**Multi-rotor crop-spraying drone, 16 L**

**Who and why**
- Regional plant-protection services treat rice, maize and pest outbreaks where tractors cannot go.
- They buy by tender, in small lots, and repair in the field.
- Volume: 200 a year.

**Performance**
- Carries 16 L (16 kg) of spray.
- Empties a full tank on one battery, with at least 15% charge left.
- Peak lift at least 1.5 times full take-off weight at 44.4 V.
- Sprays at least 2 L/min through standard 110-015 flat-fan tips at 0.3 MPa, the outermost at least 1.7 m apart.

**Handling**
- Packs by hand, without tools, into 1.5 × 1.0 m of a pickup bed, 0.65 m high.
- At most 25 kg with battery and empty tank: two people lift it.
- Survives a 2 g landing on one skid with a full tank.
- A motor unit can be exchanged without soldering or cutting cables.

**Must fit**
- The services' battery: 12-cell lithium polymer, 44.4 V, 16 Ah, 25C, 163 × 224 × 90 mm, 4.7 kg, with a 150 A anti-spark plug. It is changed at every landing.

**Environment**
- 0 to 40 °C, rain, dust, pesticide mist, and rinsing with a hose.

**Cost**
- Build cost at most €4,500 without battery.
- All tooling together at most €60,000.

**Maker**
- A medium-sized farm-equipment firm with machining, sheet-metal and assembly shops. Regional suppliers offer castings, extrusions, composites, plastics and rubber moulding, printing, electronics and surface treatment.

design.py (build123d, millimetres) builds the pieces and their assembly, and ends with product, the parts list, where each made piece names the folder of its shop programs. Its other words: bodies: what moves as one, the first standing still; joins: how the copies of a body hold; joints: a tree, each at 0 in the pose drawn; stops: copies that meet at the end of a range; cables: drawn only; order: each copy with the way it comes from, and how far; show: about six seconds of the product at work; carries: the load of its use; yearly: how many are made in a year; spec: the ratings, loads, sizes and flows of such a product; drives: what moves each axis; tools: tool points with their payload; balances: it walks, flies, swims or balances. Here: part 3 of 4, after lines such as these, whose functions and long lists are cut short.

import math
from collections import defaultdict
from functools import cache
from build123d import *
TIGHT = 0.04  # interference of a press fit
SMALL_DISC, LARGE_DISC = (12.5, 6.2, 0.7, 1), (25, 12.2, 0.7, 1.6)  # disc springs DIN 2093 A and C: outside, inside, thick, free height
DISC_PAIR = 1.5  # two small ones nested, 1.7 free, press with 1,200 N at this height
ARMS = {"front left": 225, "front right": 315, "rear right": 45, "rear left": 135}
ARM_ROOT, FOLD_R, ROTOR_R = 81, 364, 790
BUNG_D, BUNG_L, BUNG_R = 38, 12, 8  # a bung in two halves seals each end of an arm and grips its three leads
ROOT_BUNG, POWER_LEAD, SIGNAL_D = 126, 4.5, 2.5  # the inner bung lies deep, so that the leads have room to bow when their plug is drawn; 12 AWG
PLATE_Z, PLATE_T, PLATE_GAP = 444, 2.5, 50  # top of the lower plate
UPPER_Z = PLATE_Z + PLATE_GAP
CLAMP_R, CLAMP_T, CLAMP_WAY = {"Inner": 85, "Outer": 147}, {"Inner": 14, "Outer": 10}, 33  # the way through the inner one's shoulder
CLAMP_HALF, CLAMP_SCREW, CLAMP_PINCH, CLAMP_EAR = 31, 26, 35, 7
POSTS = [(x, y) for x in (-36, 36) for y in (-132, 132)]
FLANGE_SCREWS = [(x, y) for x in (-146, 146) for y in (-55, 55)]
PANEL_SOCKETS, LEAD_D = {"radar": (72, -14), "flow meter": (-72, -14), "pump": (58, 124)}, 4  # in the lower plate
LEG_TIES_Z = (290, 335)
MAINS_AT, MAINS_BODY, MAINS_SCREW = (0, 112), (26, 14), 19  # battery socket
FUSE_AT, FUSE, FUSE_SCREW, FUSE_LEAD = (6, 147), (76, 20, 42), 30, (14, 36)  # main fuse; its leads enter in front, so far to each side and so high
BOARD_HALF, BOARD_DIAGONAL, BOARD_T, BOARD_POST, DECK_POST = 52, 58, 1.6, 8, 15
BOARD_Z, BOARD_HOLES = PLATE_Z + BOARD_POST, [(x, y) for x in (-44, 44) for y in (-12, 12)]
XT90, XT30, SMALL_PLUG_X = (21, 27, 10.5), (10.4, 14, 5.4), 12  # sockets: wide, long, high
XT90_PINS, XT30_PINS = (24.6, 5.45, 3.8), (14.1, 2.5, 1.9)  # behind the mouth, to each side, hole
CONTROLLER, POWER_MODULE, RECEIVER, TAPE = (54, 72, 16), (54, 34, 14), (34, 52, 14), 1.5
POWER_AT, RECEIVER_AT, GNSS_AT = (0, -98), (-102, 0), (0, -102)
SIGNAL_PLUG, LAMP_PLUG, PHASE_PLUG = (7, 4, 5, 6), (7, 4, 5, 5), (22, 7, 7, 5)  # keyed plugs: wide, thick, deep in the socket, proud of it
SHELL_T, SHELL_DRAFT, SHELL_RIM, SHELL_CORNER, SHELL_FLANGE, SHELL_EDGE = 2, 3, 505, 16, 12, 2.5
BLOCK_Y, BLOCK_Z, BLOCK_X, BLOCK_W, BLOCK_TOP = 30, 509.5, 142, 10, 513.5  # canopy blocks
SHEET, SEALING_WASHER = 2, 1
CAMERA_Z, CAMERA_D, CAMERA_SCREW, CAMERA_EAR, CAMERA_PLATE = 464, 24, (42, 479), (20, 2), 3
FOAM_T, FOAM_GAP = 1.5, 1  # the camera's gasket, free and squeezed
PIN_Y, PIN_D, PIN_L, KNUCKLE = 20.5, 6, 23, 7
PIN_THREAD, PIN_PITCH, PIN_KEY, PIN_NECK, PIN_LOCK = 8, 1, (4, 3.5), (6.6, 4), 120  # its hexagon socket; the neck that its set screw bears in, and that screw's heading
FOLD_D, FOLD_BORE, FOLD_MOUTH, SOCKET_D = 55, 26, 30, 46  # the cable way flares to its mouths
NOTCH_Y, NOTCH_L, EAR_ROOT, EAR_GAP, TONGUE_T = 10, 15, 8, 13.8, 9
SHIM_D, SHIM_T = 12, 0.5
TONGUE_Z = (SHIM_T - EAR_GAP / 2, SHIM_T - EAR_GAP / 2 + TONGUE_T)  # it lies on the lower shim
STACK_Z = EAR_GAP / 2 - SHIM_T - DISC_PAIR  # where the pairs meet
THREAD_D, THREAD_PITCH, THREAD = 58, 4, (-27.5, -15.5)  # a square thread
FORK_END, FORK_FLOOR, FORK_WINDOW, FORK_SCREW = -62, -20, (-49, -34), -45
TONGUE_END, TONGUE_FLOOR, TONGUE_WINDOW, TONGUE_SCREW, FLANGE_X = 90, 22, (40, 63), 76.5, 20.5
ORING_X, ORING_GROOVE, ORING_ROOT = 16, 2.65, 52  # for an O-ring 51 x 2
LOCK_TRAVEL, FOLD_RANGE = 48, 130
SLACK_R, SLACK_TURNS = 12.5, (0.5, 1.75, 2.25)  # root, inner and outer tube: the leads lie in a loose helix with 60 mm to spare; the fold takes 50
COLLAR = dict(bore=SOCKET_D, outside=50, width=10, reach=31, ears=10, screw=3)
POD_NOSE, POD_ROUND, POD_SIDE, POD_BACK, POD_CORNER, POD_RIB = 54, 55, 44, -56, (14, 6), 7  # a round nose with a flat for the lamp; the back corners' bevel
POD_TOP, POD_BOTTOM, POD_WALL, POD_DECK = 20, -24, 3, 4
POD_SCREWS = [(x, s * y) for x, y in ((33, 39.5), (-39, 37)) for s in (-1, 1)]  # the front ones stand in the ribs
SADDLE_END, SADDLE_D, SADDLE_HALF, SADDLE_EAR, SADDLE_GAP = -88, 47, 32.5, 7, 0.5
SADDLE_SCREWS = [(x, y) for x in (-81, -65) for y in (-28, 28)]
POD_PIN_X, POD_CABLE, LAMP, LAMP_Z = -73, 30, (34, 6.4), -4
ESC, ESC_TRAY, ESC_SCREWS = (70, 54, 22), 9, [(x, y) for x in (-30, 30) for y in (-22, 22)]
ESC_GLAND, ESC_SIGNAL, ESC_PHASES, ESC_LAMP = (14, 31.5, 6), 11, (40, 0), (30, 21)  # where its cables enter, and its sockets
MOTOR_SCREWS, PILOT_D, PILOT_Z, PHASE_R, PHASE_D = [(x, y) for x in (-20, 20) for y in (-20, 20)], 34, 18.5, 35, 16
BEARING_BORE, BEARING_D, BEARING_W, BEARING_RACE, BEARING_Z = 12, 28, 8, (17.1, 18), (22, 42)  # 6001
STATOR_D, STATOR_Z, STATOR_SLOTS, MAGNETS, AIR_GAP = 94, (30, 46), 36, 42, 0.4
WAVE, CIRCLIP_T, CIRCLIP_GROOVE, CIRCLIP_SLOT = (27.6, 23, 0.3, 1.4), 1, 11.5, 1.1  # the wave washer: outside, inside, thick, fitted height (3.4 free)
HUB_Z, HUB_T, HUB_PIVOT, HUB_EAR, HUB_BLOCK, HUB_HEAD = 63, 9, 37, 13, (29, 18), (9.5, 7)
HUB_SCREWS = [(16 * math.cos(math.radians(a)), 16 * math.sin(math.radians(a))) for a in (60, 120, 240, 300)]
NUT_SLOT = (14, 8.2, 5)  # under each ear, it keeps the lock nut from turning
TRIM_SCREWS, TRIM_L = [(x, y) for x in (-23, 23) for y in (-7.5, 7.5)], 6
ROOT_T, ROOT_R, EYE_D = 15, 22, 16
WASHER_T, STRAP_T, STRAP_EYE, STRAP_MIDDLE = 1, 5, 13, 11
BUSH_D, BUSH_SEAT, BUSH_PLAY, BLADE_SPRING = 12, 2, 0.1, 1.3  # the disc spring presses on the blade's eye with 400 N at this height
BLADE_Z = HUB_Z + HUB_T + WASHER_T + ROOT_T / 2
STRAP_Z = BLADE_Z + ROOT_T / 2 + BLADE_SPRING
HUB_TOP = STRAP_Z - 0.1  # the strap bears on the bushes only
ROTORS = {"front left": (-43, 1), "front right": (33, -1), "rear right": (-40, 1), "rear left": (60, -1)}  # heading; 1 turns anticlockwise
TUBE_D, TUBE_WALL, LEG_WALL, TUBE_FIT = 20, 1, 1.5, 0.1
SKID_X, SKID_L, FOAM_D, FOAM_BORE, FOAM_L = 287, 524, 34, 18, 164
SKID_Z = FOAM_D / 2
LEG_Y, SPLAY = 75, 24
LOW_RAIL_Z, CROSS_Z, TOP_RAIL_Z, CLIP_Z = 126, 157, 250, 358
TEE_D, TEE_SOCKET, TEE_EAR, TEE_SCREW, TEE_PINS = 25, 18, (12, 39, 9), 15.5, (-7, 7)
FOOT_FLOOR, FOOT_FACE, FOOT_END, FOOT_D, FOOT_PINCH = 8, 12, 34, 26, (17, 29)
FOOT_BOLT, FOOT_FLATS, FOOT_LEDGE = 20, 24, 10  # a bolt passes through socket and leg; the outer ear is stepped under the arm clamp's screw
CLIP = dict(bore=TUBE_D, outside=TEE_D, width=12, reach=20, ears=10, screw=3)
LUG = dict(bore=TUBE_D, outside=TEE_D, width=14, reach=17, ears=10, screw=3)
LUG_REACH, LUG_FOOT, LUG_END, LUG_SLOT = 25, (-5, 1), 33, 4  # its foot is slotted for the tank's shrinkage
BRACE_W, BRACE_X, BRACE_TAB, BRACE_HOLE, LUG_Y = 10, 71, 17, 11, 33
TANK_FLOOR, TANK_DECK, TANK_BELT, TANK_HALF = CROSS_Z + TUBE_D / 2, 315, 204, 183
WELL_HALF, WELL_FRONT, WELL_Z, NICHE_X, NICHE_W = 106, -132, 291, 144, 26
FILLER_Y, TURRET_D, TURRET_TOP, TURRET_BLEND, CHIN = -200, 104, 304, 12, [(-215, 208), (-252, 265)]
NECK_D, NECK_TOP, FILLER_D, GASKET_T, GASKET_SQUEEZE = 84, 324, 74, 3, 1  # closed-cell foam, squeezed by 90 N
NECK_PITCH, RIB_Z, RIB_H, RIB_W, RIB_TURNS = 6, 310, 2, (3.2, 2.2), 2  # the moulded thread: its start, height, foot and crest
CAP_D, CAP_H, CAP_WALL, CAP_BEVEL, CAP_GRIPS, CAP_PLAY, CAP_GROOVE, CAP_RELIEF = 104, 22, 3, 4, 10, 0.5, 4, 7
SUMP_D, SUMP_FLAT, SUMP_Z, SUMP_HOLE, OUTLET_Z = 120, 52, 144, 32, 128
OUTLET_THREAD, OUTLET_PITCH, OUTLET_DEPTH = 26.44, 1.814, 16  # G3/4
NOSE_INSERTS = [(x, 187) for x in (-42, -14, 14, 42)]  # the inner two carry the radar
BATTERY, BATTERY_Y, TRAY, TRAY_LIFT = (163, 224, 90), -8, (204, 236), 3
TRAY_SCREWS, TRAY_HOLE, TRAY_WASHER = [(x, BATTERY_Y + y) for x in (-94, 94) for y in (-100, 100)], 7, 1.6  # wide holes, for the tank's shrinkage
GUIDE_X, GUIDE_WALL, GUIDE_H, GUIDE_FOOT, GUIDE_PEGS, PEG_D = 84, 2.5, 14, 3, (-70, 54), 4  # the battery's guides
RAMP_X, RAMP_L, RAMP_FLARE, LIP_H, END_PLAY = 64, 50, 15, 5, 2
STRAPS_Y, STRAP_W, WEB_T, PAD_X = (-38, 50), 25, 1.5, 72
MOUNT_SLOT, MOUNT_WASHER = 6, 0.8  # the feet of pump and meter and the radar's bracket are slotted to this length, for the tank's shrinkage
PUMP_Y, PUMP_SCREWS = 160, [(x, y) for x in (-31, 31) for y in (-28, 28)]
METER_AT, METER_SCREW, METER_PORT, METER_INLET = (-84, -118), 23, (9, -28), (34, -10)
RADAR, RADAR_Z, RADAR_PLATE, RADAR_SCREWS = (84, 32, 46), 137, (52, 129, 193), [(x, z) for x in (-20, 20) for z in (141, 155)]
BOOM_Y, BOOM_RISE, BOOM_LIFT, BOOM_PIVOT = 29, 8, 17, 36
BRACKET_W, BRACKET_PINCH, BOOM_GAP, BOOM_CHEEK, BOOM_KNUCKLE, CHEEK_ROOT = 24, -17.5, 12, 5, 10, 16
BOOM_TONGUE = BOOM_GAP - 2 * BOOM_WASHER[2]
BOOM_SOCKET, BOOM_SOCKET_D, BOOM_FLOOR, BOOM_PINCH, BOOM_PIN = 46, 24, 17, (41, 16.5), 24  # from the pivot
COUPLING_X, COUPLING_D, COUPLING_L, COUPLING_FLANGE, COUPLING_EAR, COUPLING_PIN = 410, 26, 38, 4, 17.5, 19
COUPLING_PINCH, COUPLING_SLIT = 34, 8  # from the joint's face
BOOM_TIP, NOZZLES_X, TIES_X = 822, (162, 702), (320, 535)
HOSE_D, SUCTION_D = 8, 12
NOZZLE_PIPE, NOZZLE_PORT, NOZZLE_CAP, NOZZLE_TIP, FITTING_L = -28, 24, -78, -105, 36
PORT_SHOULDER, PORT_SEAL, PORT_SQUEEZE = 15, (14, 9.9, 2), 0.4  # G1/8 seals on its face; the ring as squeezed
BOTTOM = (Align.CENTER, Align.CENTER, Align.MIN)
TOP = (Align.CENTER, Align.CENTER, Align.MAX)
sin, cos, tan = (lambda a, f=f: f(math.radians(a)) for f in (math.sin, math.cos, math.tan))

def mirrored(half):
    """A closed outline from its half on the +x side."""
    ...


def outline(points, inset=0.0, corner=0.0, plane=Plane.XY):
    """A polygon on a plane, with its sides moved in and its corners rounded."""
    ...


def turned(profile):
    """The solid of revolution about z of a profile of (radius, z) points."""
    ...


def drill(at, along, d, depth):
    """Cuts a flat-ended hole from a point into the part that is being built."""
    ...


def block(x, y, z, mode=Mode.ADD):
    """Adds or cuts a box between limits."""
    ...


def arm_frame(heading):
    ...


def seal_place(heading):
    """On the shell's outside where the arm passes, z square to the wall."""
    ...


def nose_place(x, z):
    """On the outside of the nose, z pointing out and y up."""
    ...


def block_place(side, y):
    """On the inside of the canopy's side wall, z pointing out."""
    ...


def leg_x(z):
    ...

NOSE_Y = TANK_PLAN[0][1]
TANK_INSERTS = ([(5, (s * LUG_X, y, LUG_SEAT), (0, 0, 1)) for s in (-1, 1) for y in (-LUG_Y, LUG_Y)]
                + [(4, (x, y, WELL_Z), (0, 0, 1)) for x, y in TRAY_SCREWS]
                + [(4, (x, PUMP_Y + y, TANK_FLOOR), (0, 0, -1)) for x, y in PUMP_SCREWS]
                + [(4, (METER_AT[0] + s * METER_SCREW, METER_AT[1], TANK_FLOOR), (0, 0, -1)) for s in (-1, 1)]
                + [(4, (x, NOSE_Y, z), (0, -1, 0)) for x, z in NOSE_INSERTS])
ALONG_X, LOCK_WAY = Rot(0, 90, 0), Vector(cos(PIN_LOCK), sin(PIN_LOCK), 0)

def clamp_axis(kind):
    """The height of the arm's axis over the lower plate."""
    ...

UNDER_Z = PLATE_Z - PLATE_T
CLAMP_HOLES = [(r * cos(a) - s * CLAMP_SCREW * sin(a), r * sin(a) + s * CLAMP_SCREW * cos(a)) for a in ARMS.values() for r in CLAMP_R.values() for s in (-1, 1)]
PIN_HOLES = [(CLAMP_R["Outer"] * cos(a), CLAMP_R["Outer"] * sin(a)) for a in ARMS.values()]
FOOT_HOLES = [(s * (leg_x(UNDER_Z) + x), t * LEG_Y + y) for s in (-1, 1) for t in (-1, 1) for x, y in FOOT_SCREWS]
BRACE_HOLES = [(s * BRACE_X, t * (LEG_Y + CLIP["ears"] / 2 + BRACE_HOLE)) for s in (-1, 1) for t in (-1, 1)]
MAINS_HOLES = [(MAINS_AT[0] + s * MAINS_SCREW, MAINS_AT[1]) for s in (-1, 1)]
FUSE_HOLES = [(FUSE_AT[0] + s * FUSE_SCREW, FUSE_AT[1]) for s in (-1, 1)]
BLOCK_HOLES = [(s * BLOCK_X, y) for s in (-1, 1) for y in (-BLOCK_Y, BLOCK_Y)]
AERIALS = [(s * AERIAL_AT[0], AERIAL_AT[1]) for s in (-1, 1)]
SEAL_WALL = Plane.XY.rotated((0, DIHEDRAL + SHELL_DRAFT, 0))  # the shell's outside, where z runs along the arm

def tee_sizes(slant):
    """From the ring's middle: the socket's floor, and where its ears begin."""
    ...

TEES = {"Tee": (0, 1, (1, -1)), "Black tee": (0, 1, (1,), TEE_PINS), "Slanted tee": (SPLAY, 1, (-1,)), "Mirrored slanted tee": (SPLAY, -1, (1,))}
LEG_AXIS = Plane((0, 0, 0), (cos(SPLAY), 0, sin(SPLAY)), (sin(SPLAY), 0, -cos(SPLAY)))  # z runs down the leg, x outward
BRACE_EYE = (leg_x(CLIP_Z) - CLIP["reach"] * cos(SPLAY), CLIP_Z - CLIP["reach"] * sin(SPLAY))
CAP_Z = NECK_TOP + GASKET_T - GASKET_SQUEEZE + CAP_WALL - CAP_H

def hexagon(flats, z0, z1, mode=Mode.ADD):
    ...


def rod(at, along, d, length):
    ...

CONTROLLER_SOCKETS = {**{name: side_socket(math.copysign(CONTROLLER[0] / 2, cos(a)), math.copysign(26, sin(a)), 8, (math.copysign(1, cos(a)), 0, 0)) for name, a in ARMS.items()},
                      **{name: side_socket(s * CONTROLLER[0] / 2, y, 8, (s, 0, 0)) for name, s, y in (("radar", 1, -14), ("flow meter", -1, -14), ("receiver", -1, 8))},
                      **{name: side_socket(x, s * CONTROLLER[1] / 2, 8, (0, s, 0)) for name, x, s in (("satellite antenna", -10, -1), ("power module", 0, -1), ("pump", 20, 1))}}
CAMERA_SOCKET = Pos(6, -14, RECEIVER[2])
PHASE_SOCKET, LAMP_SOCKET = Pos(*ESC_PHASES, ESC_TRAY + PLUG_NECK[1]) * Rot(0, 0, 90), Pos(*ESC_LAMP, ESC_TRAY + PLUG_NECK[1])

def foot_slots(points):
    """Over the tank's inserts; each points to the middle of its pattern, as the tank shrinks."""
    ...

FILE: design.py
@cache
def make_flow_meter():
    (x, z), (reach, side) = METER_PORT, METER_INLET
    with BuildPart() as part:
        with BuildSketch():
            SlotCenterToCenter(2 * METER_SCREW, 12)
        extrude(amount=-3)
        Cylinder(17, 36, align=TOP)
        rod((x, 0, z), (0, 1, 0), HOSE_D, 40)  # the outlet's stem
        rod((0, side, z), (1, 0, 0), 13, reach)  # the inlet's push-in socket
        drill((x, 0, z), (0, 1, 0), 5, 40)
        drill((0, side, z), (1, 0, 0), 5, reach)
        drill((reach, side, z), (-1, 0, 0), HOSE_D, 14)
        extrude(foot_slots([(s * METER_SCREW, 0) for s in (-1, 1)]), amount=-3, mode=Mode.SUBTRACT)
        drill((0, 0, z - 4), (0, 0, 1), 26, 8)  # the turbine's room
    return part.part


@cache
def make_hose_tee():
    """Its stem, along -y, is pushed on the flow meter's outlet."""
    with BuildPart() as part:
        rod((-20, 0, 0), (1, 0, 0), 13, 40)
        rod((0, 0, 0), (0, -1, 0), 12.5, 26)
        drill((-20, 0, 0), (1, 0, 0), 8, 40)
        drill((0, 0, 0), (0, -1, 0), 6, 26)
        drill((0, -26, 0), (0, 1, 0), 8 - TIGHT, 12)
    return part.part


@cache
def make_outlet_boss():
    """Its pilot stands in the sump's hole, and its flange is welded under the flat."""
    r, flange, pilot = OUTLET_THREAD / 2, SUMP_Z - OUTLET_Z, SUMP_HOLE / 2 - 0.1
    return turned([(r, 0), (18, 0), (18, flange - 4), (23, flange - 4), (23, flange), (pilot, flange), (pilot, flange + 2.5), (r, flange + 2.5)])


OUTLET_ELBOW = (34, -17)


@cache
def make_outlet_elbow():
    x, z = OUTLET_ELBOW
    r = OUTLET_THREAD / 2
    with BuildPart() as part:
        add(turned([(0, z - 9), (9, z - 9), (9, -6), (r, -6), (r, OUTLET_DEPTH - 2), (11, OUTLET_DEPTH - 2), (10, 34), (0, 34)]))  # the cone is its strainer
        hexagon(32, -6, 0)
        rod((0, 0, z), (1, 0, 0), 17, x)
        drill((0, 0, z), (1, 0, 0), 12, x)
        drill((0, 0, z - 5), (0, 0, 1), 13, 54)
        for a in (0, 90):
            drill((15 * cos(a), 15 * sin(a), 20), (-cos(a), -sin(a), 0), 9, 30)
    return part.part


@cache
def make_vent_valve():
    """Its umbrella lets air in through the cap's holes; the duckbill on its hollow stem lets air out."""
    return turned([(0.9, -CAP_WALL - 1.5), (6, -CAP_WALL - 0.6), (6, -CAP_WALL), (2, -CAP_WALL), (2, 0), (2.8, 0), (2.4, 0.8), (0.6, 2), (0, 2), (0, 1.6), (0.9, 0.6)])


NOZZLE_RING = 32


@cache
def make_nozzle_body():
    """Its ring lies about the boom, x; the anti-drip valve slants down to +x."""
    slant, fork = Vector(cos(35), 0, -sin(35)), Vector(0, 0, -39)
    with BuildPart() as part:
        rod((-10, 0, 0), (1, 0, 0), NOZZLE_RING, 20)
        block((-10, 10), (-5, 5), (0, 19))
        block((-7, 7), (-6, 6), (0, NOZZLE_PIPE))
        rod((-PORT_SHOULDER, 0, NOZZLE_PIPE), (1, 0, 0), 11.5, 2 * PORT_SHOULDER)
        for s in (-1, 1):
            rod((s * PORT_SHOULDER, 0, NOZZLE_PIPE), (-s, 0, 0), PORT_SEAL[0], 2)
        rod((-NOZZLE_PORT, 0, NOZZLE_PIPE), (1, 0, 0), 9.7, 2 * NOZZLE_PORT)  # G1/8
        rod((0, 0, NOZZLE_PIPE - 3), (0, 0, -1), 19, NOZZLE_PIPE - NOZZLE_CAP + 7)
        rod(fork, slant, 16, 52)
        with BuildSketch(Plane(origin=fork + slant * 26, z_dir=slant)):
            Circle(15)
            with PolarLocations(16.5, 8):
                Circle(3, mode=Mode.SUBTRACT)
        extrude(amount=16)
        drill((-10, 0, 0), (1, 0, 0), TUBE_D + TUBE_FIT, 20)
        drill((0, -NOZZLE_RING, 0), (0, 1, 0), 3, 2 * NOZZLE_RING)
        drill((-NOZZLE_PORT, 0, NOZZLE_PIPE), (1, 0, 0), 5, 2 * NOZZLE_PORT)
        drill((0, 0, NOZZLE_PIPE), (0, 0, -1), 4.5, 80)
    return part.part


@cache
def make_nozzle_cap():
    z = NOZZLE_CAP
    with BuildPart() as part:
        add(turned([(9.5, z), (13, z), (13, z - 12), (8, z - 22), (4.5, NOZZLE_TIP), (0.6, NOZZLE_TIP), (0.6, z - 22), (2.25, z - 20), (2.25, z - 10), (9.5, z - 10)]))
        for a in range(0, 360, 60):
            extrude(outline([(11, z), (16, z), (16, z - 8), (8.5, z - 23), (7, z - 20), (11, z - 11)], plane=Plane.XZ.rotated((0, 0, a))), amount=1.3, both=True)
    return part.part


@cache
def make_hose_fitting():
    with BuildPart() as part:
        hexagon(14, 0, 18)
        Cylinder(6.5, FITTING_L - 5, align=BOTTOM)
        drill((0, 0, 0), (0, 0, 1), 9.7, 8)
        drill((0, 0, 0), (0, 0, 1), 6, FITTING_L)
        drill((0, 0, 16), (0, 0, 1), 8, FITTING_L)
    return part.part


@cache
def make_fitting_collar():
    return turned([(4, FITTING_L - 5), (5.2, FITTING_L - 5), (5.2, FITTING_L - 2), (7.5, FITTING_L - 2), (7.5, FITTING_L), (4, FITTING_L)])


@cache
def make_blanking_cap():
    with BuildPart() as part:
        Cylinder(6, 22, align=BOTTOM)
        hexagon(16, 19, 32)
        drill((0, 0, 0), (0, 0, 1), 9.7, 8)
    return part.part


def beside_tube(d):
    return (TUBE_D + d) / 2 + 0.5


@cache
def make_cable_tie(d):
    """Round a tube along x, and a hose or lead of this size under it."""
    z, r = -beside_tube(d), d / 2 + 0.5
    slope = math.degrees(math.asin((r - TUBE_D / 2) / z))
    def loop(grow):
        with BuildSketch(Plane.YZ) as sketch:
            Circle(TUBE_D / 2 + grow)
            with Locations((0, z)):
                Circle(r + grow)
            Polygon(*mirrored([((radius + grow) * cos(slope), at - (radius + grow) * sin(slope)) for radius, at in ((r, z), (TUBE_D / 2, 0))]), align=None)
        return sketch.sketch
    with BuildPart() as part:
        extrude(loop(1), amount=1.8, both=True)
        block((-2.5, 2.5), (-2.5, 2.5), (z - r - 0.5, z - r - 6))
        extrude(loop(0), amount=3, both=True, mode=Mode.SUBTRACT)
    return part.part


# ---------------------------------------------------------------- where everything goes, in the order of assembly

PLACES, BODIES, SCREWS = defaultdict(list), defaultdict(list, frame=[]), {}
JOINS, JOINTS, STOPS, DRIVES, CABLES = [], [], [], [], []
X, Y, Z = Vector(1, 0, 0), Vector(0, 1, 0), Vector(0, 0, 1)
FLIP = Rot(180, 0, 0)


def point(place, *xyz):
    return [round(v, 3) for v in (place * Pos(*xyz)).position]


def way(place, direction):
    return [round(v, 5) for v in (place * Pos(Vector(direction).normalized())).position - place.position]


def facing(at, out):
    return Plane(origin=at, z_dir=out).location

class Steps(list):
    """A run of assembly steps; it records each copy's place and body."""

    def __init__(self, body="frame"):
        super().__init__()
        self.body = body

    def put(self, piece, place, side=None, travel=0, join=None, body=None, also=(), **words):
        """One copy (and the other parts of its unit), which comes from a side of its own frame."""
        names = []
        for name, its_body in ((piece, body), *also):
            PLACES[name].append(place)
            names.append(f"{name}-{len(PLACES[name])}")
            BODIES[its_body or self.body].append(names[-1])
        self.append({"put": names, **({"from": way(place, side), "travel": travel} if side is not None else {}), **words})
        if join:
            JOINS.append([names[0], *join])
        return names if also else names[0]

    def screw(self, kind, d, length, *places, body=None):
        name = f"{kind} screw M{d}x{length}"
        SCREWS[name] = (kind, d, length)
        return [self.put(name, place, Z, length + 4, body=body) for place in places]

    def sealed(self, length, *places):
        """M3 screws through a shell, each on a rubber washer."""
        for place in places:
            self.put("Sealing washer", place, Z, 5)
            self.screw("Button", 3, length, place * Pos(0, 0, SEALING_WASHER))

    def washered(self, *places):
        """M4 screws into the tank's inserts, each on a washer that covers its slot in a plastic foot."""
        for place in places:
            self.put("Washer M4", place, Z, 5)
            self.screw("Button", 4, 10, place * Pos(0, 0, MOUNT_WASHER))

    def bolt(self, place, across):
        """An M3 bolt and its lock nut through a socket or ring; the head is on the +z side."""
        self.screw("Button", 3, 30, place * Pos(0, 0, across / 2))
        self.put("Lock nut M3", place * FLIP * Pos(0, 0, across / 2), Z, 8)

    def plug(self, piece, place, unit, **words):
        """Plugged in, and held by its latch or its sprung contacts"""
        return self.put(piece, place, Z, 9, (unit, "press"), **words)

    def disc_pair(self, place, *way_in):
        """Two small disc springs, nested, their outer edges toward z = 0."""
        return [self.put("Small disc spring", place * Pos(0, 0, z), *way_in) for z in (0, SMALL_DISC[2])]

    def group(self, name, steps, side=None, travel=0):
        self.append({"group": name, "steps": steps})
        self.append({"put": ["@" + name], **({"from": list(side), "travel": travel} if side is not None else {})})


def cable(d, finish, *through):
    """through: (body, frame, point, direction) along the way."""
    CABLES.append({"d": d, "finish": finish, "through": [[body, point(place, *at), way(place, to)] for body, place, at, to in through]})


def lead(d, finish, *through):
    """A cable on the frame: (point, direction) along the way."""
    cable(d, finish, *(("frame", Pos(), at, to) for at, to in through))


def tee_screws(steps, piece, place):
    """Once both its tubes are in: the ring's screw first, then the socket's two."""
    slant, hand, clear, *_ = TEES[piece]
    if len(clear) == 2:
        steps.bolt(place * ALONG_X, TEE_D)
    else:
        steps.screw("Button", 3, TEE_D, place * facing((clear[0] * TEE_D / 2, 0, 0), clear[0] * X))
    z = tee_sizes(slant)[1] + TEE_EAR[2] / 2
    steps.screw("Cap", 3, 12, *[place * facing((hand * TEE_EAR[0] / 2, s * TEE_SCREW, z), hand * X) for s in (-1, 1)])


def clamp_screw(place, size, lift=0.0):
    return place * facing((size["reach"], size["ears"] / 2 + lift, 0), Y)


def gear_side(name, turn):
    """Two legs, two rails and a skid, pinned and then clamped. Gives the steps and what is fastened later."""
    side, steps, later = Rot(0, 0, turn), Steps(), defaultdict(list)
    outward, legs = (cos(SPLAY), 0, sin(SPLAY)), {}
    for end in (-1, 1):
        sub, y = Steps(), end * LEG_Y
        on_leg = lambda z, x_dir, z_dir: side * Plane((leg_x(z), y, z), x_dir, z_dir).location
        foot = side * Pos(SKID_X, y, SKID_Z) * Rot(0, -SPLAY, 0)
        leg = sub.put("Leg", foot * Rot(0, 0, 180 * (end < 0)))
        tees = {}
        for z, piece in ((LOW_RAIL_Z, "Tee"), (CROSS_Z, "Slanted tee" if end < 0 else "Mirrored slanted tee"), (TOP_RAIL_Z, "Black tee")):
            place = on_leg(z, (0, -1, 0), -X) if z == CROSS_Z else on_leg(z, outward, -end * Y)
            tees[z] = sub.put(piece, place, Z, 1, (leg, "clamp")), piece, place
            sub[-1].update({"from": way(foot, Z), "travel": round((UNDER_Z - z) / cos(SPLAY) + 20)})
        sub.screw("Button", 3, 5, *[tees[TOP_RAIL_Z][2] * facing((0, at, -TEE_D / 2), -Z) for at in TEE_PINS])
        ears = on_leg(CLIP_Z, -Vector(outward), Vector(-sin(SPLAY), 0, cos(SPLAY)) * -end)
        sub.put("Brace clip", ears, -end * Z, 100, (leg, "clamp"))
        top = side * Pos(leg_x(UNDER_Z), y, UNDER_Z)
        sub.put("Leg socket", top, -LEG_AXIS.z_dir, 30, (leg, "clamp"))
        sub.bolt(top * facing(LEG_AXIS.z_dir * FOOT_BOLT, end * Y), FOOT_FLATS)
        sub.screw("Cap", 3, 10, *[top * facing(LEG_AXIS.from_local_coords((s * FOOT_PINCH[0], 0, FOOT_PINCH[1])) + Y * 5, Y) for s in (-1, 1)])
        sub.put("Brace left hand" if end > 0 else "Brace right hand", side * Pos(BRACE_EYE[0], y + end * CLIP["ears"] / 2, BRACE_EYE[1]), end * Y, 20)
        sub.screw("Cap", 3, 12, clamp_screw(ears, CLIP, SHEET))
        tees[SKID_Z] = sub.put("Tee", foot, -Z, 25, (leg, "clamp")), "Tee", foot
        later["cross"].append(tees.pop(CROSS_Z))
        later["legs"].append(leg)
        legs[end] = sub, tees
    steps.group(f"{name} leg 1", legs[-1][0])
    tubes = {z: steps.put("Side rail", side * Pos(leg_x(z), 0, z) * Rot(-90, 0, 0), Z, 25) for z in (LOW_RAIL_Z, TOP_RAIL_Z)}
    for y in (-LUG_Y, LUG_Y):
        place = side * Plane((leg_x(TOP_RAIL_Z), y, TOP_RAIL_Z), Z, Y).location
        steps.put("Tank lug", place, Z, LEG_Y - y, (tubes[TOP_RAIL_Z], "clamp"))
        later["lugs"].append(place)
    bracket = Pos(0, BOOM_Y, 0) * side * Pos(leg_x(LOW_RAIL_Z), 0, LOW_RAIL_Z) * Rot(0, -BOOM_RISE, 0)
    later["boom"] = steps.put("Boom bracket", bracket, Y, 120, (tubes[LOW_RAIL_Z], "clamp")), bracket
    steps.group(f"{name} leg 2", legs[1][0], way(side, Y), 25)
    along = side * Pos(SKID_X, 0, SKID_Z) * Rot(0, -SPLAY, 0) * Rot(-90, 0, 0)
    tubes[SKID_Z] = steps.put("Skid", along, Z, SKID_L)
    for _, tees in legs.values():
        for z, (copy, piece, place) in tees.items():
            JOINS.append([copy, tubes[z], "clamp"])
            tee_screws(steps, piece, place)
    steps.screw("Cap", 4, 10, bracket * Pos(BRACKET_PINCH, 0, 5))
    for place in (along, along * FLIP):
        steps.put("Skid sleeve", place * Pos(0, 0, SKID_L / 2 - FOAM_L), Z, FOAM_L + 5, (tubes[SKID_Z], "press"))
    return steps, later


def tank():
    steps = Steps()
    shell = steps.put("Tank", Pos())
    for d, at, out in TANK_INSERTS:
        steps.put(f"Insert M{d}", facing(at, out), Z, 12, (shell, "press"))  # knurled, and melted in
    steps.put("Outlet boss", Pos(0, 0, OUTLET_Z), -Z, 8, (shell, "weld"))  # spin-welded
    steps.put("Outlet elbow", Pos(0, 0, OUTLET_Z), -Z, 38)
    pump = Pos(0, PUMP_Y, TANK_FLOOR)
    steps.put("Pump", pump, -Z, 20)
    steps.washered(*[pump * Pos(x, y, -3) * FLIP for x, y in PUMP_SCREWS])
    meter = Pos(*METER_AT, TANK_FLOOR)
    housing = steps.put("Flow meter", meter, -Z, 20)
    steps.washered(*[meter * Pos(s * METER_SCREW, 0, -3) * FLIP for s in (-1, 1)])
    steps.put("Hose tee", meter * Pos(METER_PORT[0], 54, METER_PORT[1]), Y, 14, (housing, "press"))  # its collet grips the stem
    radar = Steps()
    radar.put("Radar bracket", Pos(0, NOSE_Y, 0) * Rot(90, 0, 0))
    radar.put("Radar", Pos(0, NOSE_Y, RADAR_Z), Y, 10)
    radar.screw("Button", 3, 6, *[facing((x, NOSE_Y - SHEET, z), -Y) for x, z in RADAR_SCREWS])
    steps.group("radar", radar, -Y, 60)
    steps.screw("Button", 4, 10, *[facing((x, NOSE_Y - SHEET, z), -Y) for x, z in NOSE_INSERTS[1:3]])
    for x, y in TRAY_SCREWS:
        steps.put("Plate spacer", Pos(x, y, WELL_Z), Z, 30)
    tray = steps.put("Battery plate", Pos(0, 0, WELL_Z + TRAY_LIFT), Z, 30)
    top = WELL_Z + TRAY_LIFT + SHEET
    for s, name in ((-1, "left"), (1, "right")):
        steps.put("Battery pad", Pos(s * PAD_X, BATTERY_Y, top), Z, 30, (tray, "glue"))
        steps.put(f"Battery guide {name}", Pos(0, 0, top), Z, 30)
    for x, y in TRAY_SCREWS:
        steps.put("Wide washer M4", Pos(x, y, top + GUIDE_FOOT), Z, 15)
        steps.screw("Button", 4, 16, Pos(x, y, top + GUIDE_FOOT + TRAY_WASHER))
    return steps


def taped(steps, piece, at, base, sockets=()):
    pad, place = steps.put(piece + " tape", Pos(*at), Z, 10, (base, "glue")), Pos(*at) * Pos(0, 0, TAPE)
    unit = steps.put(piece, place, Z, 10, (pad, "glue"))
    for socket in sockets:
        steps.plug("Signal plug", place * socket, unit)
    return unit


DECK_Z = BOARD_Z + BOARD_T + DECK_POST
CONTROLLER_PLUGS = {name: Pos(0, 0, DECK_Z + SHEET + TAPE) * socket for name, socket in CONTROLLER_SOCKETS.items()}
ARM_SOCKETS = [Rot(0, 0, a) * Pos(BOARD_DIAGONAL, 0, BOARD_Z + BOARD_T) for a in ARMS.values()]
SMALL_SOCKETS = [Pos(s * SMALL_PLUG_X, -BOARD_HALF, BOARD_Z + BOARD_T) * Rot(0, 0, -90) for s in (-1, 1)]
PANELS = {name: Pos(x, y, PLATE_Z) * Rot(0, 0, 180 * (x < 0)) * FLIP for name, (x, y) in PANEL_SOCKETS.items()}


def centre():
    """The lower plate with all that stands on it. Gives the steps, each arm's clamps, the board's sockets and the flight controller."""
    steps, clamps = Steps(), defaultdict(list)
    plate = steps.put("Lower plate", Pos(0, 0, UNDER_Z))
    under = lambda points: [Pos(x, y, UNDER_Z) * FLIP for x, y in points]
    for name, heading in ARMS.items():
        for kind, r in CLAMP_R.items():
            place = Rot(0, 0, heading) * Pos(r, 0, PLATE_Z)
            clamps[name].append((steps.put(f"{kind} root clamp", place, Z, 10), place * Pos(0, CLAMP_PINCH, clamp_axis(kind) + CLAMP_EAR)))
    steps.screw("Button", 4, 10, *under(CLAMP_HOLES))
    for piece, points in (("Frame post", POSTS), ("Board post", BOARD_HOLES)):
        for x, y in points:
            steps.put(piece, Pos(x, y, PLATE_Z), Z, 10)
        steps.screw("Button", 3, 8 if piece == "Frame post" else 6, *under(points))
    for place in PANELS.values():
        steps.put("Panel socket", place, -Z, 14)
        steps.put("Panel nut", place * Pos(0, 0, PLATE_T), Z, 10)
    steps.put("Battery socket", Pos(*MAINS_AT, PLATE_Z), Z, 20)
    steps.screw("Button", 3, 6, *under(MAINS_HOLES))
    steps.put("Main fuse", Pos(*FUSE_AT, PLATE_Z), Z, 20)
    steps.screw("Button", 3, 6, *under(FUSE_HOLES))
    board, sockets = Steps(), []
    bare = board.put("Distribution board", Pos(0, 0, BOARD_Z))
    for piece, places in (("XT90", ARM_SOCKETS), ("XT30", SMALL_SOCKETS)):
        for place in places:
            sockets.append(board.put(piece + " socket", place, Z, 10, (bare, "solder")))
    for place, socket in zip(SMALL_SOCKETS, sockets[len(ARMS):]):
        board.put("XT30 plug", place, X, 9, (socket, "press"))  # plugged in, and held by its sprung contacts
    steps.group("board", board, Z, 50)
    for x, y in BOARD_HOLES:
        steps.put("Deck post", Pos(x, y, BOARD_Z + BOARD_T), Z, 10)
    deck = steps.put("Controller deck", Pos(0, 0, DECK_Z), Z, 30)
    steps.screw("Button", 3, 6, *[Pos(x, y, DECK_Z + SHEET) for x, y in BOARD_HOLES])
    controller = taped(steps, "Flight controller", (0, 0, DECK_Z + SHEET), deck, [place for name, place in CONTROLLER_SOCKETS.items() if name not in ARMS])
    taped(steps, "Power module", (*POWER_AT, PLATE_Z), plate)
    taped(steps, "Receiver", (*RECEIVER_AT, PLATE_Z), plate, [CAMERA_SOCKET])
    return steps, clamps, sockets, controller


def lower_shell():
    steps, camera = Steps(), Steps()
    shell = steps.put("Lower shell", Pos())
    for heading in ARMS.values():
        steps.put("Arm seal", seal_place(heading) * SEAL_WALL.location.inverse(), SEAL_WALL.z_dir, 10, (shell, "snap"))
    back = nose_place(0, CAMERA_Z) * Pos(0, 0, -SHELL_T - FOAM_GAP - CAMERA_PLATE)
    camera.put("Camera bracket", back)
    camera.put("Camera", back, -Z, 12)
    camera.screw("Button", 3, 5, *[back * Pos(s * CAMERA_EAR[0], 0, -CAMERA_EAR[1]) * FLIP for s in (-1, 1)])
    camera.put("Camera gasket", back * Pos(0, 0, CAMERA_PLATE), Z, 12)
    steps.group("camera", camera, way(back, -Z), 15)
    steps.sealed(8, *[nose_place(s * CAMERA_SCREW[0], CAMERA_SCREW[1]) for s in (-1, 1)])
    return steps


def power_unit(name, at, spin):
    """Motor, pod and controller. Gives the steps, the stator and the magnet ring."""
    arm, rotor = f"{name} arm", f"{name} rotor"
    steps, motor, bell, cover = Steps(arm), Steps(arm), Steps(rotor), Steps(arm)
    base = motor.put("Motor base", at)
    lower, upper = (at * Pos(0, 0, z) for z in BEARING_Z)
    _, race = motor.put("Bearing outer ring", lower, -Z, 14, (base, "glue"), also=[("Bearing inner ring", rotor)])  # retaining compound
    stator, _ = motor.put("Stator", at, Z, 25, (base, "glue"), also=[("Winding", arm)])
    motor.put("Wave washer", upper * Pos(0, 0, -WAVE[3]), Z, 12)
    cup = bell.put("Bell", spin)
    shaft = bell.put("Rotor shaft", spin, -Z, 25, (cup, "press"))
    magnets = bell.put("Magnet ring", spin, -Z, 32, (cup, "press"))
    bell.put("Balancing putty", spin, join=(cup, "glue"), path=[[4 * v for v in way(spin, -X)], [35 * v for v in way(spin, -Z)]])  # pressed in on the balancing machine, before the bearings go on
    # Each bearing is pressed on by its inner ring: the upper one against the collar, the lower one, backed up through the pilot, against the spacer
    bell.put("Bearing inner ring", upper, -Z, 35, (shaft, "press"), also=[("Bearing outer ring", arm)])
    bell.put("Bearing spacer", spin, -Z, 28)
    JOINS.append([race, shaft, "press"])
    motor.group(f"{name} bell, balanced", bell, way(at, Z), 40)
    motor.put("Circlip", spin * Pos(0, 0, BEARING_Z[0] - CIRCLIP_T), -Z, 6, (shaft, "snap"), body=rotor)
    pod = steps.put("Pod", at)
    steps.put("Phase grommet", at * Pos(-PHASE_R, 0, POD_TOP - POD_DECK), Z, 10, (pod, "snap"))
    steps.put("Pod lamp", at * Pos(POD_NOSE - POD_WALL, 0, LAMP_Z) * ALONG_X, join=(pod, "glue"), path=[[6 * v for v in way(at, -X)], [45 * v for v in way(at, -Z)]])
    steps.group(f"{name} motor", motor, way(at, Z), 10)
    steps.screw("Cap", 4, 10, *[at * Pos(x, y, POD_TOP - POD_DECK) * FLIP for x, y in MOTOR_SCREWS])
    under = lambda points: [at * Pos(x, y, POD_BOTTOM - SHEET) * FLIP for x, y in points]
    cover.put("Pod cover", at * Pos(0, 0, POD_BOTTOM - SHEET))
    controller = cover.put("Speed controller", at * Pos(0, 0, POD_BOTTOM), Z, 10)
    cover.screw("Button", 3, 6, *under(ESC_SCREWS))
    for piece, socket in (("Phase plug", PHASE_SOCKET), ("Lamp plug", LAMP_SOCKET)):  # the phase leads' contacts and wire seals are clipped in once they have passed the grommet
        plug, seal = cover.plug(piece, at * Pos(0, 0, POD_BOTTOM) * socket, controller, also=[(piece + " seal", arm)])
        JOINS.append([seal, plug, "press"])
    steps.group(f"{name} controller", cover, way(at, -Z), 30)
    steps.screw("Button", 3, 8, *under(POD_SCREWS))
    return steps, stator, magnets


def arm(name, frame, spin):
    """One arm from its root to its motor. Gives the steps and the inner tube."""
    body, steps = f"{name} arm", Steps()
    fold, at = frame * Pos(FOLD_R, 0, 0), frame * Pos(ROTOR_R, 0, 0)
    fork = steps.put("Fork half", fold)
    tongue = steps.put("Tongue half", fold, X, 20, body=body)
    pivot = fold * Pos(0, PIN_Y, 0)
    steps.put("Lower hinge shim", pivot * Pos(0, 0, -EAR_GAP / 2), Y, 20)  # with the springs not yet in, the tongue has room to lift
    shim = steps.put("Upper hinge shim", pivot * Pos(0, 0, EAR_GAP / 2 - SHIM_T), Y, 20)
    springs = [copy for turn in (FLIP, Rot()) for copy in steps.disc_pair(pivot * Pos(0, 0, STACK_Z) * turn, Y, 20, None, body)]
    steps.put("Hinge pin", pivot, -Z, 40, body=body)
    steps.put("Set screw M3x3", pivot * facing(LOCK_WAY * (PIN_NECK[0] / 2 + 3) + Z * sum(TONGUE_Z) / 2, LOCK_WAY), Z, 8, body=body)
    steps.put("O-ring", fold * Pos(ORING_X + ORING_GROOVE / 2, 0, 0) * ALONG_X, Z, 80, body=body)
    sleeve = steps.put("Lock sleeve", fold * ALONG_X, Z, 120, body=f"{name} sleeve", lead=THREAD_PITCH, at=point(fold, 0, 0, 0))
    tubes = []
    for half, end, screw, piece, its_body in ((fork, FORK_END, FORK_SCREW, "Inner arm tube", "frame"), (tongue, TONGUE_END, TONGUE_SCREW, "Outer arm tube", body)):
        out = math.copysign(1, end)
        collar = fold * Pos(end - out * COLLAR["width"] / 2, 0, 0) * ALONG_X
        steps.put("Socket collar", collar, out * Z, 15, (half, "clamp"), its_body)
        tubes.append(steps.put(piece, frame * ALONG_X, out * Z, 75, (half, "clamp"), its_body))
        steps.screw("Button", 3, 5, *[fold * facing((screw, s * SOCKET_D / 2, 0), s * Y) for s in (-1, 1)], body=its_body)
        steps.screw("Cap", 3, 10, clamp_screw(collar, COLLAR), body=its_body)
    # The controller's leads are drawn through the arm with their plugs on, which pass every bore; then the bungs are closed round them and pushed in
    for end, place, depth, copy, its_body in (("inner", frame * Plane((ROOT_BUNG, 0, 0), Y, X).location, ROOT_BUNG - ARM_ROOT, tubes[0], "frame"), ("outer", at * Plane((POD_BACK, 0, 0), Y, -X).location, 0, tubes[1], body)):
        bung = Steps(its_body)
        for turn in (0, 180):
            bung.put("Arm bung", place * Rot(0, 0, turn), Y, 10, (copy, "press"))
        steps.group(f"{name} {end} bung", bung, way(place, -Z), depth + BUNG_L + 3)
    unit, stator, magnets = power_unit(name, at, spin)
    steps.group(f"{name} power unit", unit, way(at, X), 40)
    steps.put("Pod cap", at, Z, 30, (tubes[1], "clamp"), body)
    steps.screw("Cap", 3, 14, *[at * Pos(x, y, SADDLE_EAR + SADDLE_GAP) for x, y in SADDLE_SCREWS], body=body)
    steps.screw("Button", 3, 6, at * Pos(POD_PIN_X, 0, SADDLE_D / 2), body=body)

    # Spread, the sleeve presses the fold's halves together; unlocked, the disc springs and shims hold the arm with 3.5 N m, to a tilt of 25 degrees; the pin takes up their wear
    JOINTS.append({"name": f"{name} fold", "type": "hinge", "on": "frame", "moves": body, "at": point(fold, 0, PIN_Y, 0), "axis": way(fold, Z), "range": [0, FOLD_RANGE],
                   "holds_by": [springs[-1], shim], "after": {f"{name} lock": UNLOCKED, **stowed(name)}})
    # The sleeve is off the fork's thread after three turns, and slides the rest of its way to the cross screws
    JOINTS.append({"name": f"{name} lock", "type": "screw", "on": body, "moves": f"{name} sleeve", "at": point(fold, 0, 0, 0), "axis": way(fold, X), "pitch": THREAD_PITCH, "range": [0, UNLOCKED], "comes_out": True})
    JOINTS.append({"name": f"{name} rotor", "type": "hinge", "on": body, "moves": f"{name} rotor", "at": point(at, 0, 0, sum(STATOR_Z) / 2), "axis": way(at, Z)})
    STOPS.extend({"joint": f"{name} fold", "at": angle, "between": [tongue, fork]} for angle in (0, FOLD_RANGE))
    STOPS.append({"joint": f"{name} lock", "at": 0, "between": [sleeve, tongue]})
    # 110 rpm/V is 0.087 N m/A: 40 A in the windings in hover, 80 A at the peak. A charged pack (48 V) gives 4,300 rpm, one at 44.4 V 4,000.
    DRIVES.append({"joint": f"{name} rotor", "by": [stator, magnets], "rated": 3.5, "peak": 7, "speed": 4300 * 6})
    return steps, tubes[0]


UNLOCKED = LOCK_TRAVEL / THREAD_PITCH * 360
BLADE_STOP = round(180 - math.degrees(math.atan2(HUB_BLOCK[1] / 2, HUB_PIVOT - HUB_BLOCK[0] / 2) + math.asin(ROOT_R / math.hypot(HUB_BLOCK[1] / 2, HUB_PIVOT - HUB_BLOCK[0] / 2))), 1)


def stowed(name):
    """The hub across the arm, and both blades along it toward the body."""
    return {f"{name} rotor": (ARMS[name] + 90 - ROTORS[name][0] + 180) % 360 - 180, f"{name} blade 1": 90, f"{name} blade 2": -90}


def propeller(order, name, spin):
    """Built from a matched pair of blades, and balanced on a mandrel before it goes on its motor."""
    rotor = f"{name} rotor"
    steps = Steps(rotor)
    hub = steps.put("Hub", spin * Pos(0, 0, HUB_Z))
    pivots = [spin * Rot(0, 0, a) * Pos(HUB_PIVOT, 0, 0) for a in (0, 180)]
    for k, pivot in enumerate(pivots, 1):
        wing, root = f"{name} blade {k}", pivot * Pos(0, 0, BLADE_Z)
        steps.put("Blade bush", pivot * Pos(0, 0, HUB_Z + HUB_T - BUSH_SEAT), Z, 15)
        steps.put("Blade washer", pivot * Pos(0, 0, HUB_Z + HUB_T), Z, 20)
        moulding = Steps(wing)
        eye = moulding.put("Blade eye", root)
        copy = moulding.put("Blade CCW" if ROTORS[name][1] > 0 else "Blade CW", root, Z, 15, (eye, "overmould"))
        steps.group(wing, moulding, way(root, Z), 20)
        spring = steps.put("Blade spring", pivot * Pos(0, 0, STRAP_Z - BLADE_SPRING + LARGE_DISC[3]) * FLIP, -Z, 10)
        JOINTS.append({"name": wing, "type": "hinge", "on": rotor, "moves": wing, "at": point(root, 0, 0, 0), "axis": way(root, Z), "range": [-BLADE_STOP, BLADE_STOP], "holds_by": [spring, eye]})
        STOPS.extend({"joint": wing, "at": s * BLADE_STOP, "between": [copy, hub]} for s in (-1, 1))
    steps.put("Hub strap", spin * Pos(0, 0, STRAP_Z), Z, 10)
    for pivot in pivots:
        steps.put("Washer M5", pivot * Pos(0, 0, STRAP_Z + STRAP_T), Z, 5)
        steps.screw("Button", 5, 35, pivot * Pos(0, 0, STRAP_Z + STRAP_T + 1))
        steps.put("Lock nut M5", pivot * Pos(0, 0, HUB_Z + NUT_SLOT[2]) * FLIP, Z, 12)
    for x, y in TRIM_SCREWS:
        steps.put("Trim screw", spin * Pos(x, y, HUB_Z + (HUB_T - TRIM_L) / 2) * FLIP, Z, 12)
    order.group(f"{name} propeller, balanced", steps, way(spin, Z), 30)
    order.screw("Cap", 4, 16, *[spin * Pos(x, y, HUB_Z + HUB_T) for x, y in HUB_SCREWS], body=rotor)
    order.screw("Cap", 5, 25, spin * Pos(0, 0, HUB_TOP - HUB_HEAD[1]), body=rotor)


def boom(order, name, hand, bracket, fork):
    body, at = f"{name} boom", bracket * Pos(BOOM_PIVOT, 0, BOOM_LIFT)
    steps, along = Steps(body), at * ALONG_X
    inner = steps.put("Inner boom tube", along)

    def nozzle(x, turn, tube_end):
        place, unit = at * Pos(x, 0, 0) * Rot(0, 0, turn), Steps(body)
        unit.put("Nozzle body", place, also=[("Nozzle cap", body)])
        for s in (-1, 1):
            port = place * facing((s * (PORT_SHOULDER + PORT_SEAL[2]), 0, NOZZLE_PIPE), s * X)
            if s > 0 and x == NOZZLES_X[-1]:
                unit.put("Cap seal", place * facing((NOZZLE_PORT, 0, NOZZLE_PIPE), X), Z, 5)
                unit.put("Blanking cap", port, Z, 10)
            else:
                unit.put("Port seal", port * Pos(0, 0, -PORT_SEAL[2]), Z, 12)
                unit.put("Hose fitting", port, Z, 10, also=[("Fitting collar", body)])
        steps.group(f"{name} nozzle at {x}", unit, way(at, X), tube_end - x + 60)
        steps.screw("Button", 3, 8, *[place * facing((0, s * NOZZLE_RING / 2, 0), s * Y) for s in (-1, 1)])

    nozzle(NOZZLES_X[0], 180, COUPLING_X)
    socket = steps.put(f"Boom socket {name}", at, -X, 35, (inner, "clamp"))
    steps.screw("Cap", 3, 10, at * facing((BOOM_PINCH[0], -5 * hand, BOOM_PINCH[1]), -hand * Y))
    steps.screw("Button", 3, 5, *[at * facing((BOOM_PIN, s * BOOM_SOCKET_D / 2, 0), s * Y) for s in (-1, 1)])
    halves = [at * Pos(COUPLING_X, 0, 0) * FLIP * Rot(0, a, 0) for a in (-90, 90)]
    steps.put("Boom coupling", halves[0], -Z, 40, (inner, "clamp"))
    second = steps.put("Boom coupling", halves[1], Z, 10)
    steps.screw("Cap", 3, 8, *[half * Pos(-COUPLING_EAR, 0, COUPLING_FLANGE) for half in halves])
    outer = steps.put("Outer boom tube", along, Z, 40, (second, "clamp"))
    steps.screw("Cap", 3, 10, *[half * facing((COUPLING_EAR, 5, COUPLING_PINCH), Y) for half in halves])
    steps.screw("Button", 3, 5, *[half * facing((0, s * COUPLING_D / 2, COUPLING_PIN), s * Y) for half in halves for s in (-1, 1)])
    nozzle(NOZZLES_X[1], 0, BOOM_TIP)
    steps.put("Tube plug", along * Pos(0, 0, BOOM_TIP), Z, 14, (outer, "press"))  # its ribs bend into the bore
    for x, copy in zip(TIES_X, (inner, outer)):
        steps.put("Hose tie", at * Pos(x, 0, 0), join=(copy, "tie"), in_place="tied")
    order.group(body, steps, way(at, X), 30)
    washers = [order.put("Boom washer", at * Pos(0, 0, z), hand * Y, 25) for z in (-BOOM_GAP / 2, BOOM_TONGUE / 2)]
    cheek = BOOM_GAP / 2 + BOOM_CHEEK
    order.screw("Button", 6, 35, at * Pos(0, 0, cheek))
    under = at * Pos(0, 0, -cheek) * FLIP
    order.put("Washer M6", under, Z, 15)
    order.disc_pair(under * Pos(0, 0, 1.6), Z, 15)
    order.put("Lock nut M6", under * Pos(0, 0, 1.6 + DISC_PAIR), Z, 12)
    JOINTS.append({"name": body, "type": "hinge", "on": "frame", "moves": body, "at": point(at, 0, 0, 0), "axis": way(at, hand * Z), "range": [0, 90], "holds_by": [washers[1], socket]})
    STOPS.extend({"joint": body, "at": angle, "between": [socket, fork]} for angle in (0, 90))
    return at

def build():
    order = Steps()
    (left, on_left), (right, on_right) = gear_side("left", 180), gear_side("right", 0)
    order.group("left gear", left)
    for y, ends in ((-LEG_Y, (on_left["cross"][1], on_right["cross"][0])), (LEG_Y, (on_left["cross"][0], on_right["cross"][1]))):
        cross = order.put("Cross tube", Pos(0, y, CROSS_Z) * ALONG_X, Z, 30)
        JOINS.extend([copy, cross, "clamp"] for copy, *_ in ends)
    order.group("tank", tank(), X, 480)
    order.group("right gear", right, X, 60)
    for _, piece, place in on_left["cross"] + on_right["cross"]:
        tee_screws(order, piece, place)
    for place in on_left["lugs"] + on_right["lugs"]:
        foot = place * facing((LUG_FOOT[1], -LUG_REACH, 0), X)
        order.put("Washer M5", foot, Z, 5)
        order.screw("Button", 5, 16, foot * Pos(0, 0, 1))
        order.screw("Cap", 3, 10, clamp_screw(place, LUG))

    frame, clamps, sockets, controller = centre()
    order.group("centre", frame, Z, 30)
    order.screw("Button", 4, 10, *[Pos(x, y, PLATE_Z) for x, y in FOOT_HOLES])
    order.group("shell", lower_shell(), Z, 70)
    for points, top, bottom in ((BRACE_HOLES, PLATE_Z, UNDER_Z - SHEET), (FLANGE_SCREWS, PLATE_Z + SHELL_T, UNDER_Z)):
        for x, y in points:
            order.screw("Button", 3, 10, Pos(x, y, top))
            order.put("Lock nut M3", Pos(x, y, bottom) * FLIP, Z, 8)
    for (x, y), turn in zip(AERIALS, (180 + 25, -25)):
        order.put("Aerial", Pos(x, y, UNDER_Z) * Rot(0, 0, turn), -Z, 12)
        order.put("Aerial nut", Pos(x, y, PLATE_Z), Z, 10)

    for name, (x, y) in PANEL_SOCKETS.items():  # a lead runs up the leg to each socket
        order.put("Panel plug", PANELS[name], Z, 12)
        sx, sy = math.copysign(1, x), math.copysign(1, y)
        leg = (on_right if sx > 0 else on_left)["legs"][sx * sy > 0]
        for z in LEG_TIES_Z:
            order.put("Lead tie", Plane((sx * leg_x(z), sy * LEG_Y, z), (-sx * sin(SPLAY), 0, cos(SPLAY)), -sy * Y).location, join=(leg, "tie"), in_place="tied")

    spins = {name: arm_frame(heading) * Pos(ROTOR_R, 0, 0) * Rot(0, 0, ROTORS[name][0] - heading) for name, heading in ARMS.items()}
    for (name, heading), place, socket in zip(ARMS.items(), ARM_SOCKETS, sockets):
        steps, root = arm(name, arm_frame(heading), spins[name])
        order.group(f"{name} arm", steps, way(arm_frame(heading), X), 140)  # its two plugs go ahead of it, through the seal and both clamps
        order.put("XT90 plug", place, join=(socket, "press"), path=[[8 * v for v in way(place, X)], [0, 0, 60]])  # held by its sprung contacts
        order.plug("Signal plug", CONTROLLER_PLUGS[name], controller)
        for copy, screw in clamps[name]:
            JOINS.append([copy, root, "clamp"])
            order.screw("Cap", 4, 12, screw)
    order.screw("Button", 3, 6, *[Pos(x, y, UPPER_Z) for x, y in PIN_HOLES])

    lid, top = Steps(), UPPER_Z + PLATE_T
    plate = lid.put("Upper plate", Pos(0, 0, UPPER_Z))
    for x, y in BLOCK_HOLES:
        lid.put("Canopy block", Pos(x, y, top) * Rot(0, 0, 180 * (x < 0)), Z, 10)
        lid.screw("Button", 3, 8, Pos(x, y, UPPER_Z) * FLIP)
    taped(lid, "Satellite antenna", (*GNSS_AT, top), plate)
    order.group("upper plate", lid, Z, 30)
    order.screw("Button", 4, 10, *[Pos(x, y, top) for x, y in CLAMP_HOLES])
    order.screw("Button", 3, 8, *[Pos(x, y, top) for x, y in POSTS])
    booms = {name: boom(order, name, hand, *later["boom"][::-1]) for name, hand, later in (("left", -1, on_left), ("right", 1, on_right))}
    order.put("Canopy", Pos(), Z, 40)
    order.sealed(8, *[block_place(s, y) * Pos(0, 0, SHELL_T) for s in (-1, 1) for y in (-BLOCK_Y, BLOCK_Y)])
    for name in ARMS:
        propeller(order, name, spins[name])

    cap, neck = Steps("cap"), Pos(0, FILLER_Y, 0)
    copy = cap.put("Filler cap", neck * Pos(0, 0, CAP_Z))
    cap.put("Cap gasket", neck * Pos(0, 0, NECK_TOP - GASKET_SQUEEZE), -Z, 22)
    cap.put("Vent valve", neck * Pos(0, 0, CAP_Z + CAP_H), -Z, 25, (copy, "snap"))
    order.group("cap", cap, Z, 24)
    order[-1].update(lead=NECK_PITCH, at=[0, FILLER_Y, NECK_TOP])
    JOINTS.append({"name": "cap", "type": "screw", "on": "frame", "moves": "cap", "at": [0, FILLER_Y, NECK_TOP], "axis": [0, 0, 1], "pitch": NECK_PITCH, "range": [0, 3 * 360], "comes_out": True})
    tray = WELL_Z + TRAY_LIFT
    battery = order.put("Battery", Pos(0, BATTERY_Y, tray + SHEET + TAPE), path=[[0, 0, LIP_H + 0.5], [0, 360, 0]])
    for y in STRAPS_Y:
        order.put("Battery strap", Pos(0, y, tray), join=(battery, "tie"), in_place="tied")  # closed by hook and loop
    order.put("Battery plug", Pos(*MAINS_AT, PLATE_Z), -Z, 12, ("Battery socket-1", "press"))  # plugged in, and held by its sprung contacts
    return order, booms


ORDER, BOOMS = build()


# ---------------------------------------------------------------- cables and hoses

def from_plug(body, place, size=SIGNAL_PLUG, x=0):
    return body, place, (x, 0, size[3]), Z


def into_plug(body, place, size=SIGNAL_PLUG, x=0):
    return body, place, (x, 0, size[3]), -Z


def on_frame(*through):
    return [("frame", Pos(), at, to) for at, to in through]


def wire_arms():
    for (name, heading), socket in zip(ARMS.items(), ARM_SOCKETS):
        frame, body = arm_frame(heading), f"{name} arm"
        at, tray = frame * Pos(ROTOR_R, 0, 0), frame * Pos(ROTOR_R, 0, POD_BOTTOM)

        def helix(on, start, end, angle, turns, off):
            """A point at each quarter turn; at both ends the lead runs straight, as far off the axis as its groove in the bungs."""
            n, lean = round(4 * turns), 2 * math.pi * turns * SLACK_R / (end - start)
            along = [(start + (end - start) * k / n, angle + 90 * k, 0 < k < n) for k in range(n + 1)]
            return [(on, frame, (x, (SLACK_R if inside else off) * cos(a), (SLACK_R if inside else off) * sin(a)), (1, -lean * sin(a) * inside, lean * cos(a) * inside)) for x, a, inside in along]

        def run(angle, off):
            """From the arm's root through both bungs, in a loose helix that it shares with the others."""
            root, inner, outer = SLACK_TURNS
            return [*helix("frame", ARM_ROOT + 6, ROOT_BUNG, angle, root, off), *helix("frame", ROOT_BUNG + BUNG_L, FOLD_R + FORK_FLOOR, angle + 360 * root, inner, off),
                    *helix(body, FOLD_R + TONGUE_FLOOR, ROTOR_R + POD_BACK - BUNG_L, angle + 360 * (root + inner), outer, off)]

        def to_gland(s, off, lift, z):
            """Round the controller's side, so that the cover can be lowered with it."""
            return [(body, at, (POD_BACK, s * off, 0), X), (body, at, (-31, s * (11 + off), lift), (1, s * 0.75, 0)), (body, tray, (ESC_GLAND[0], s * ESC_GLAND[1], z), (1, 0, -0.3))]

        for s, colour in ((1, "black"), (-1, "red")):  # XT90: minus is pin 1, on the socket's +y side
            cable(POWER_LEAD, f"{colour} plastic", ("frame", socket, (10, s * XT90_PINS[1], XT90[2] / 2), X), *run(90 - 90 * s, BUNG_R), *to_gland(-s, BUNG_R, 1, ESC_GLAND[2]))
        x, y = math.copysign(1, cos(heading)), math.copysign(1, sin(heading))
        cable(SIGNAL_D, "white plastic", from_plug("frame", CONTROLLER_PLUGS[name]), *on_frame(((43 * x, 38 * y, DECK_Z + 9), (0.4 * x, y, -0.1))), *run(90, 0), *to_gland(-1, 0, 7, ESC_SIGNAL))
        for k, colour in zip((-1, 0, 1), ("red", "yellow", "blue")):  # long enough to let the cover down 25
            x, y = -PHASE_R + (1.3 if k else -2.7), 2.3 * k
            cable(POWER_LEAD, f"{colour} plastic", from_plug(body, tray * PHASE_SOCKET, PHASE_PLUG, 7 * k), (body, at, (25, 7 * k, 9), -X), (body, at, (x + 14.5, 5 * k, 2.5), -X),
                  (body, at, (x, y, 17), Z), (body, at, (x, y, STATOR_Z[0] - 2), Z))
        cable(2, "black rubber", (body, at, (POD_NOSE - POD_WALL - 3, 5, 10), -X), (body, at, (37, 15, 10), (-1, 1.5, 0)), (body, at, (19, 33, 9), -X), (body, at, (9, 25, 7), -Y), (body, at, (19, 17, 6), X),
              into_plug(body, tray * LAMP_SOCKET, LAMP_PLUG))
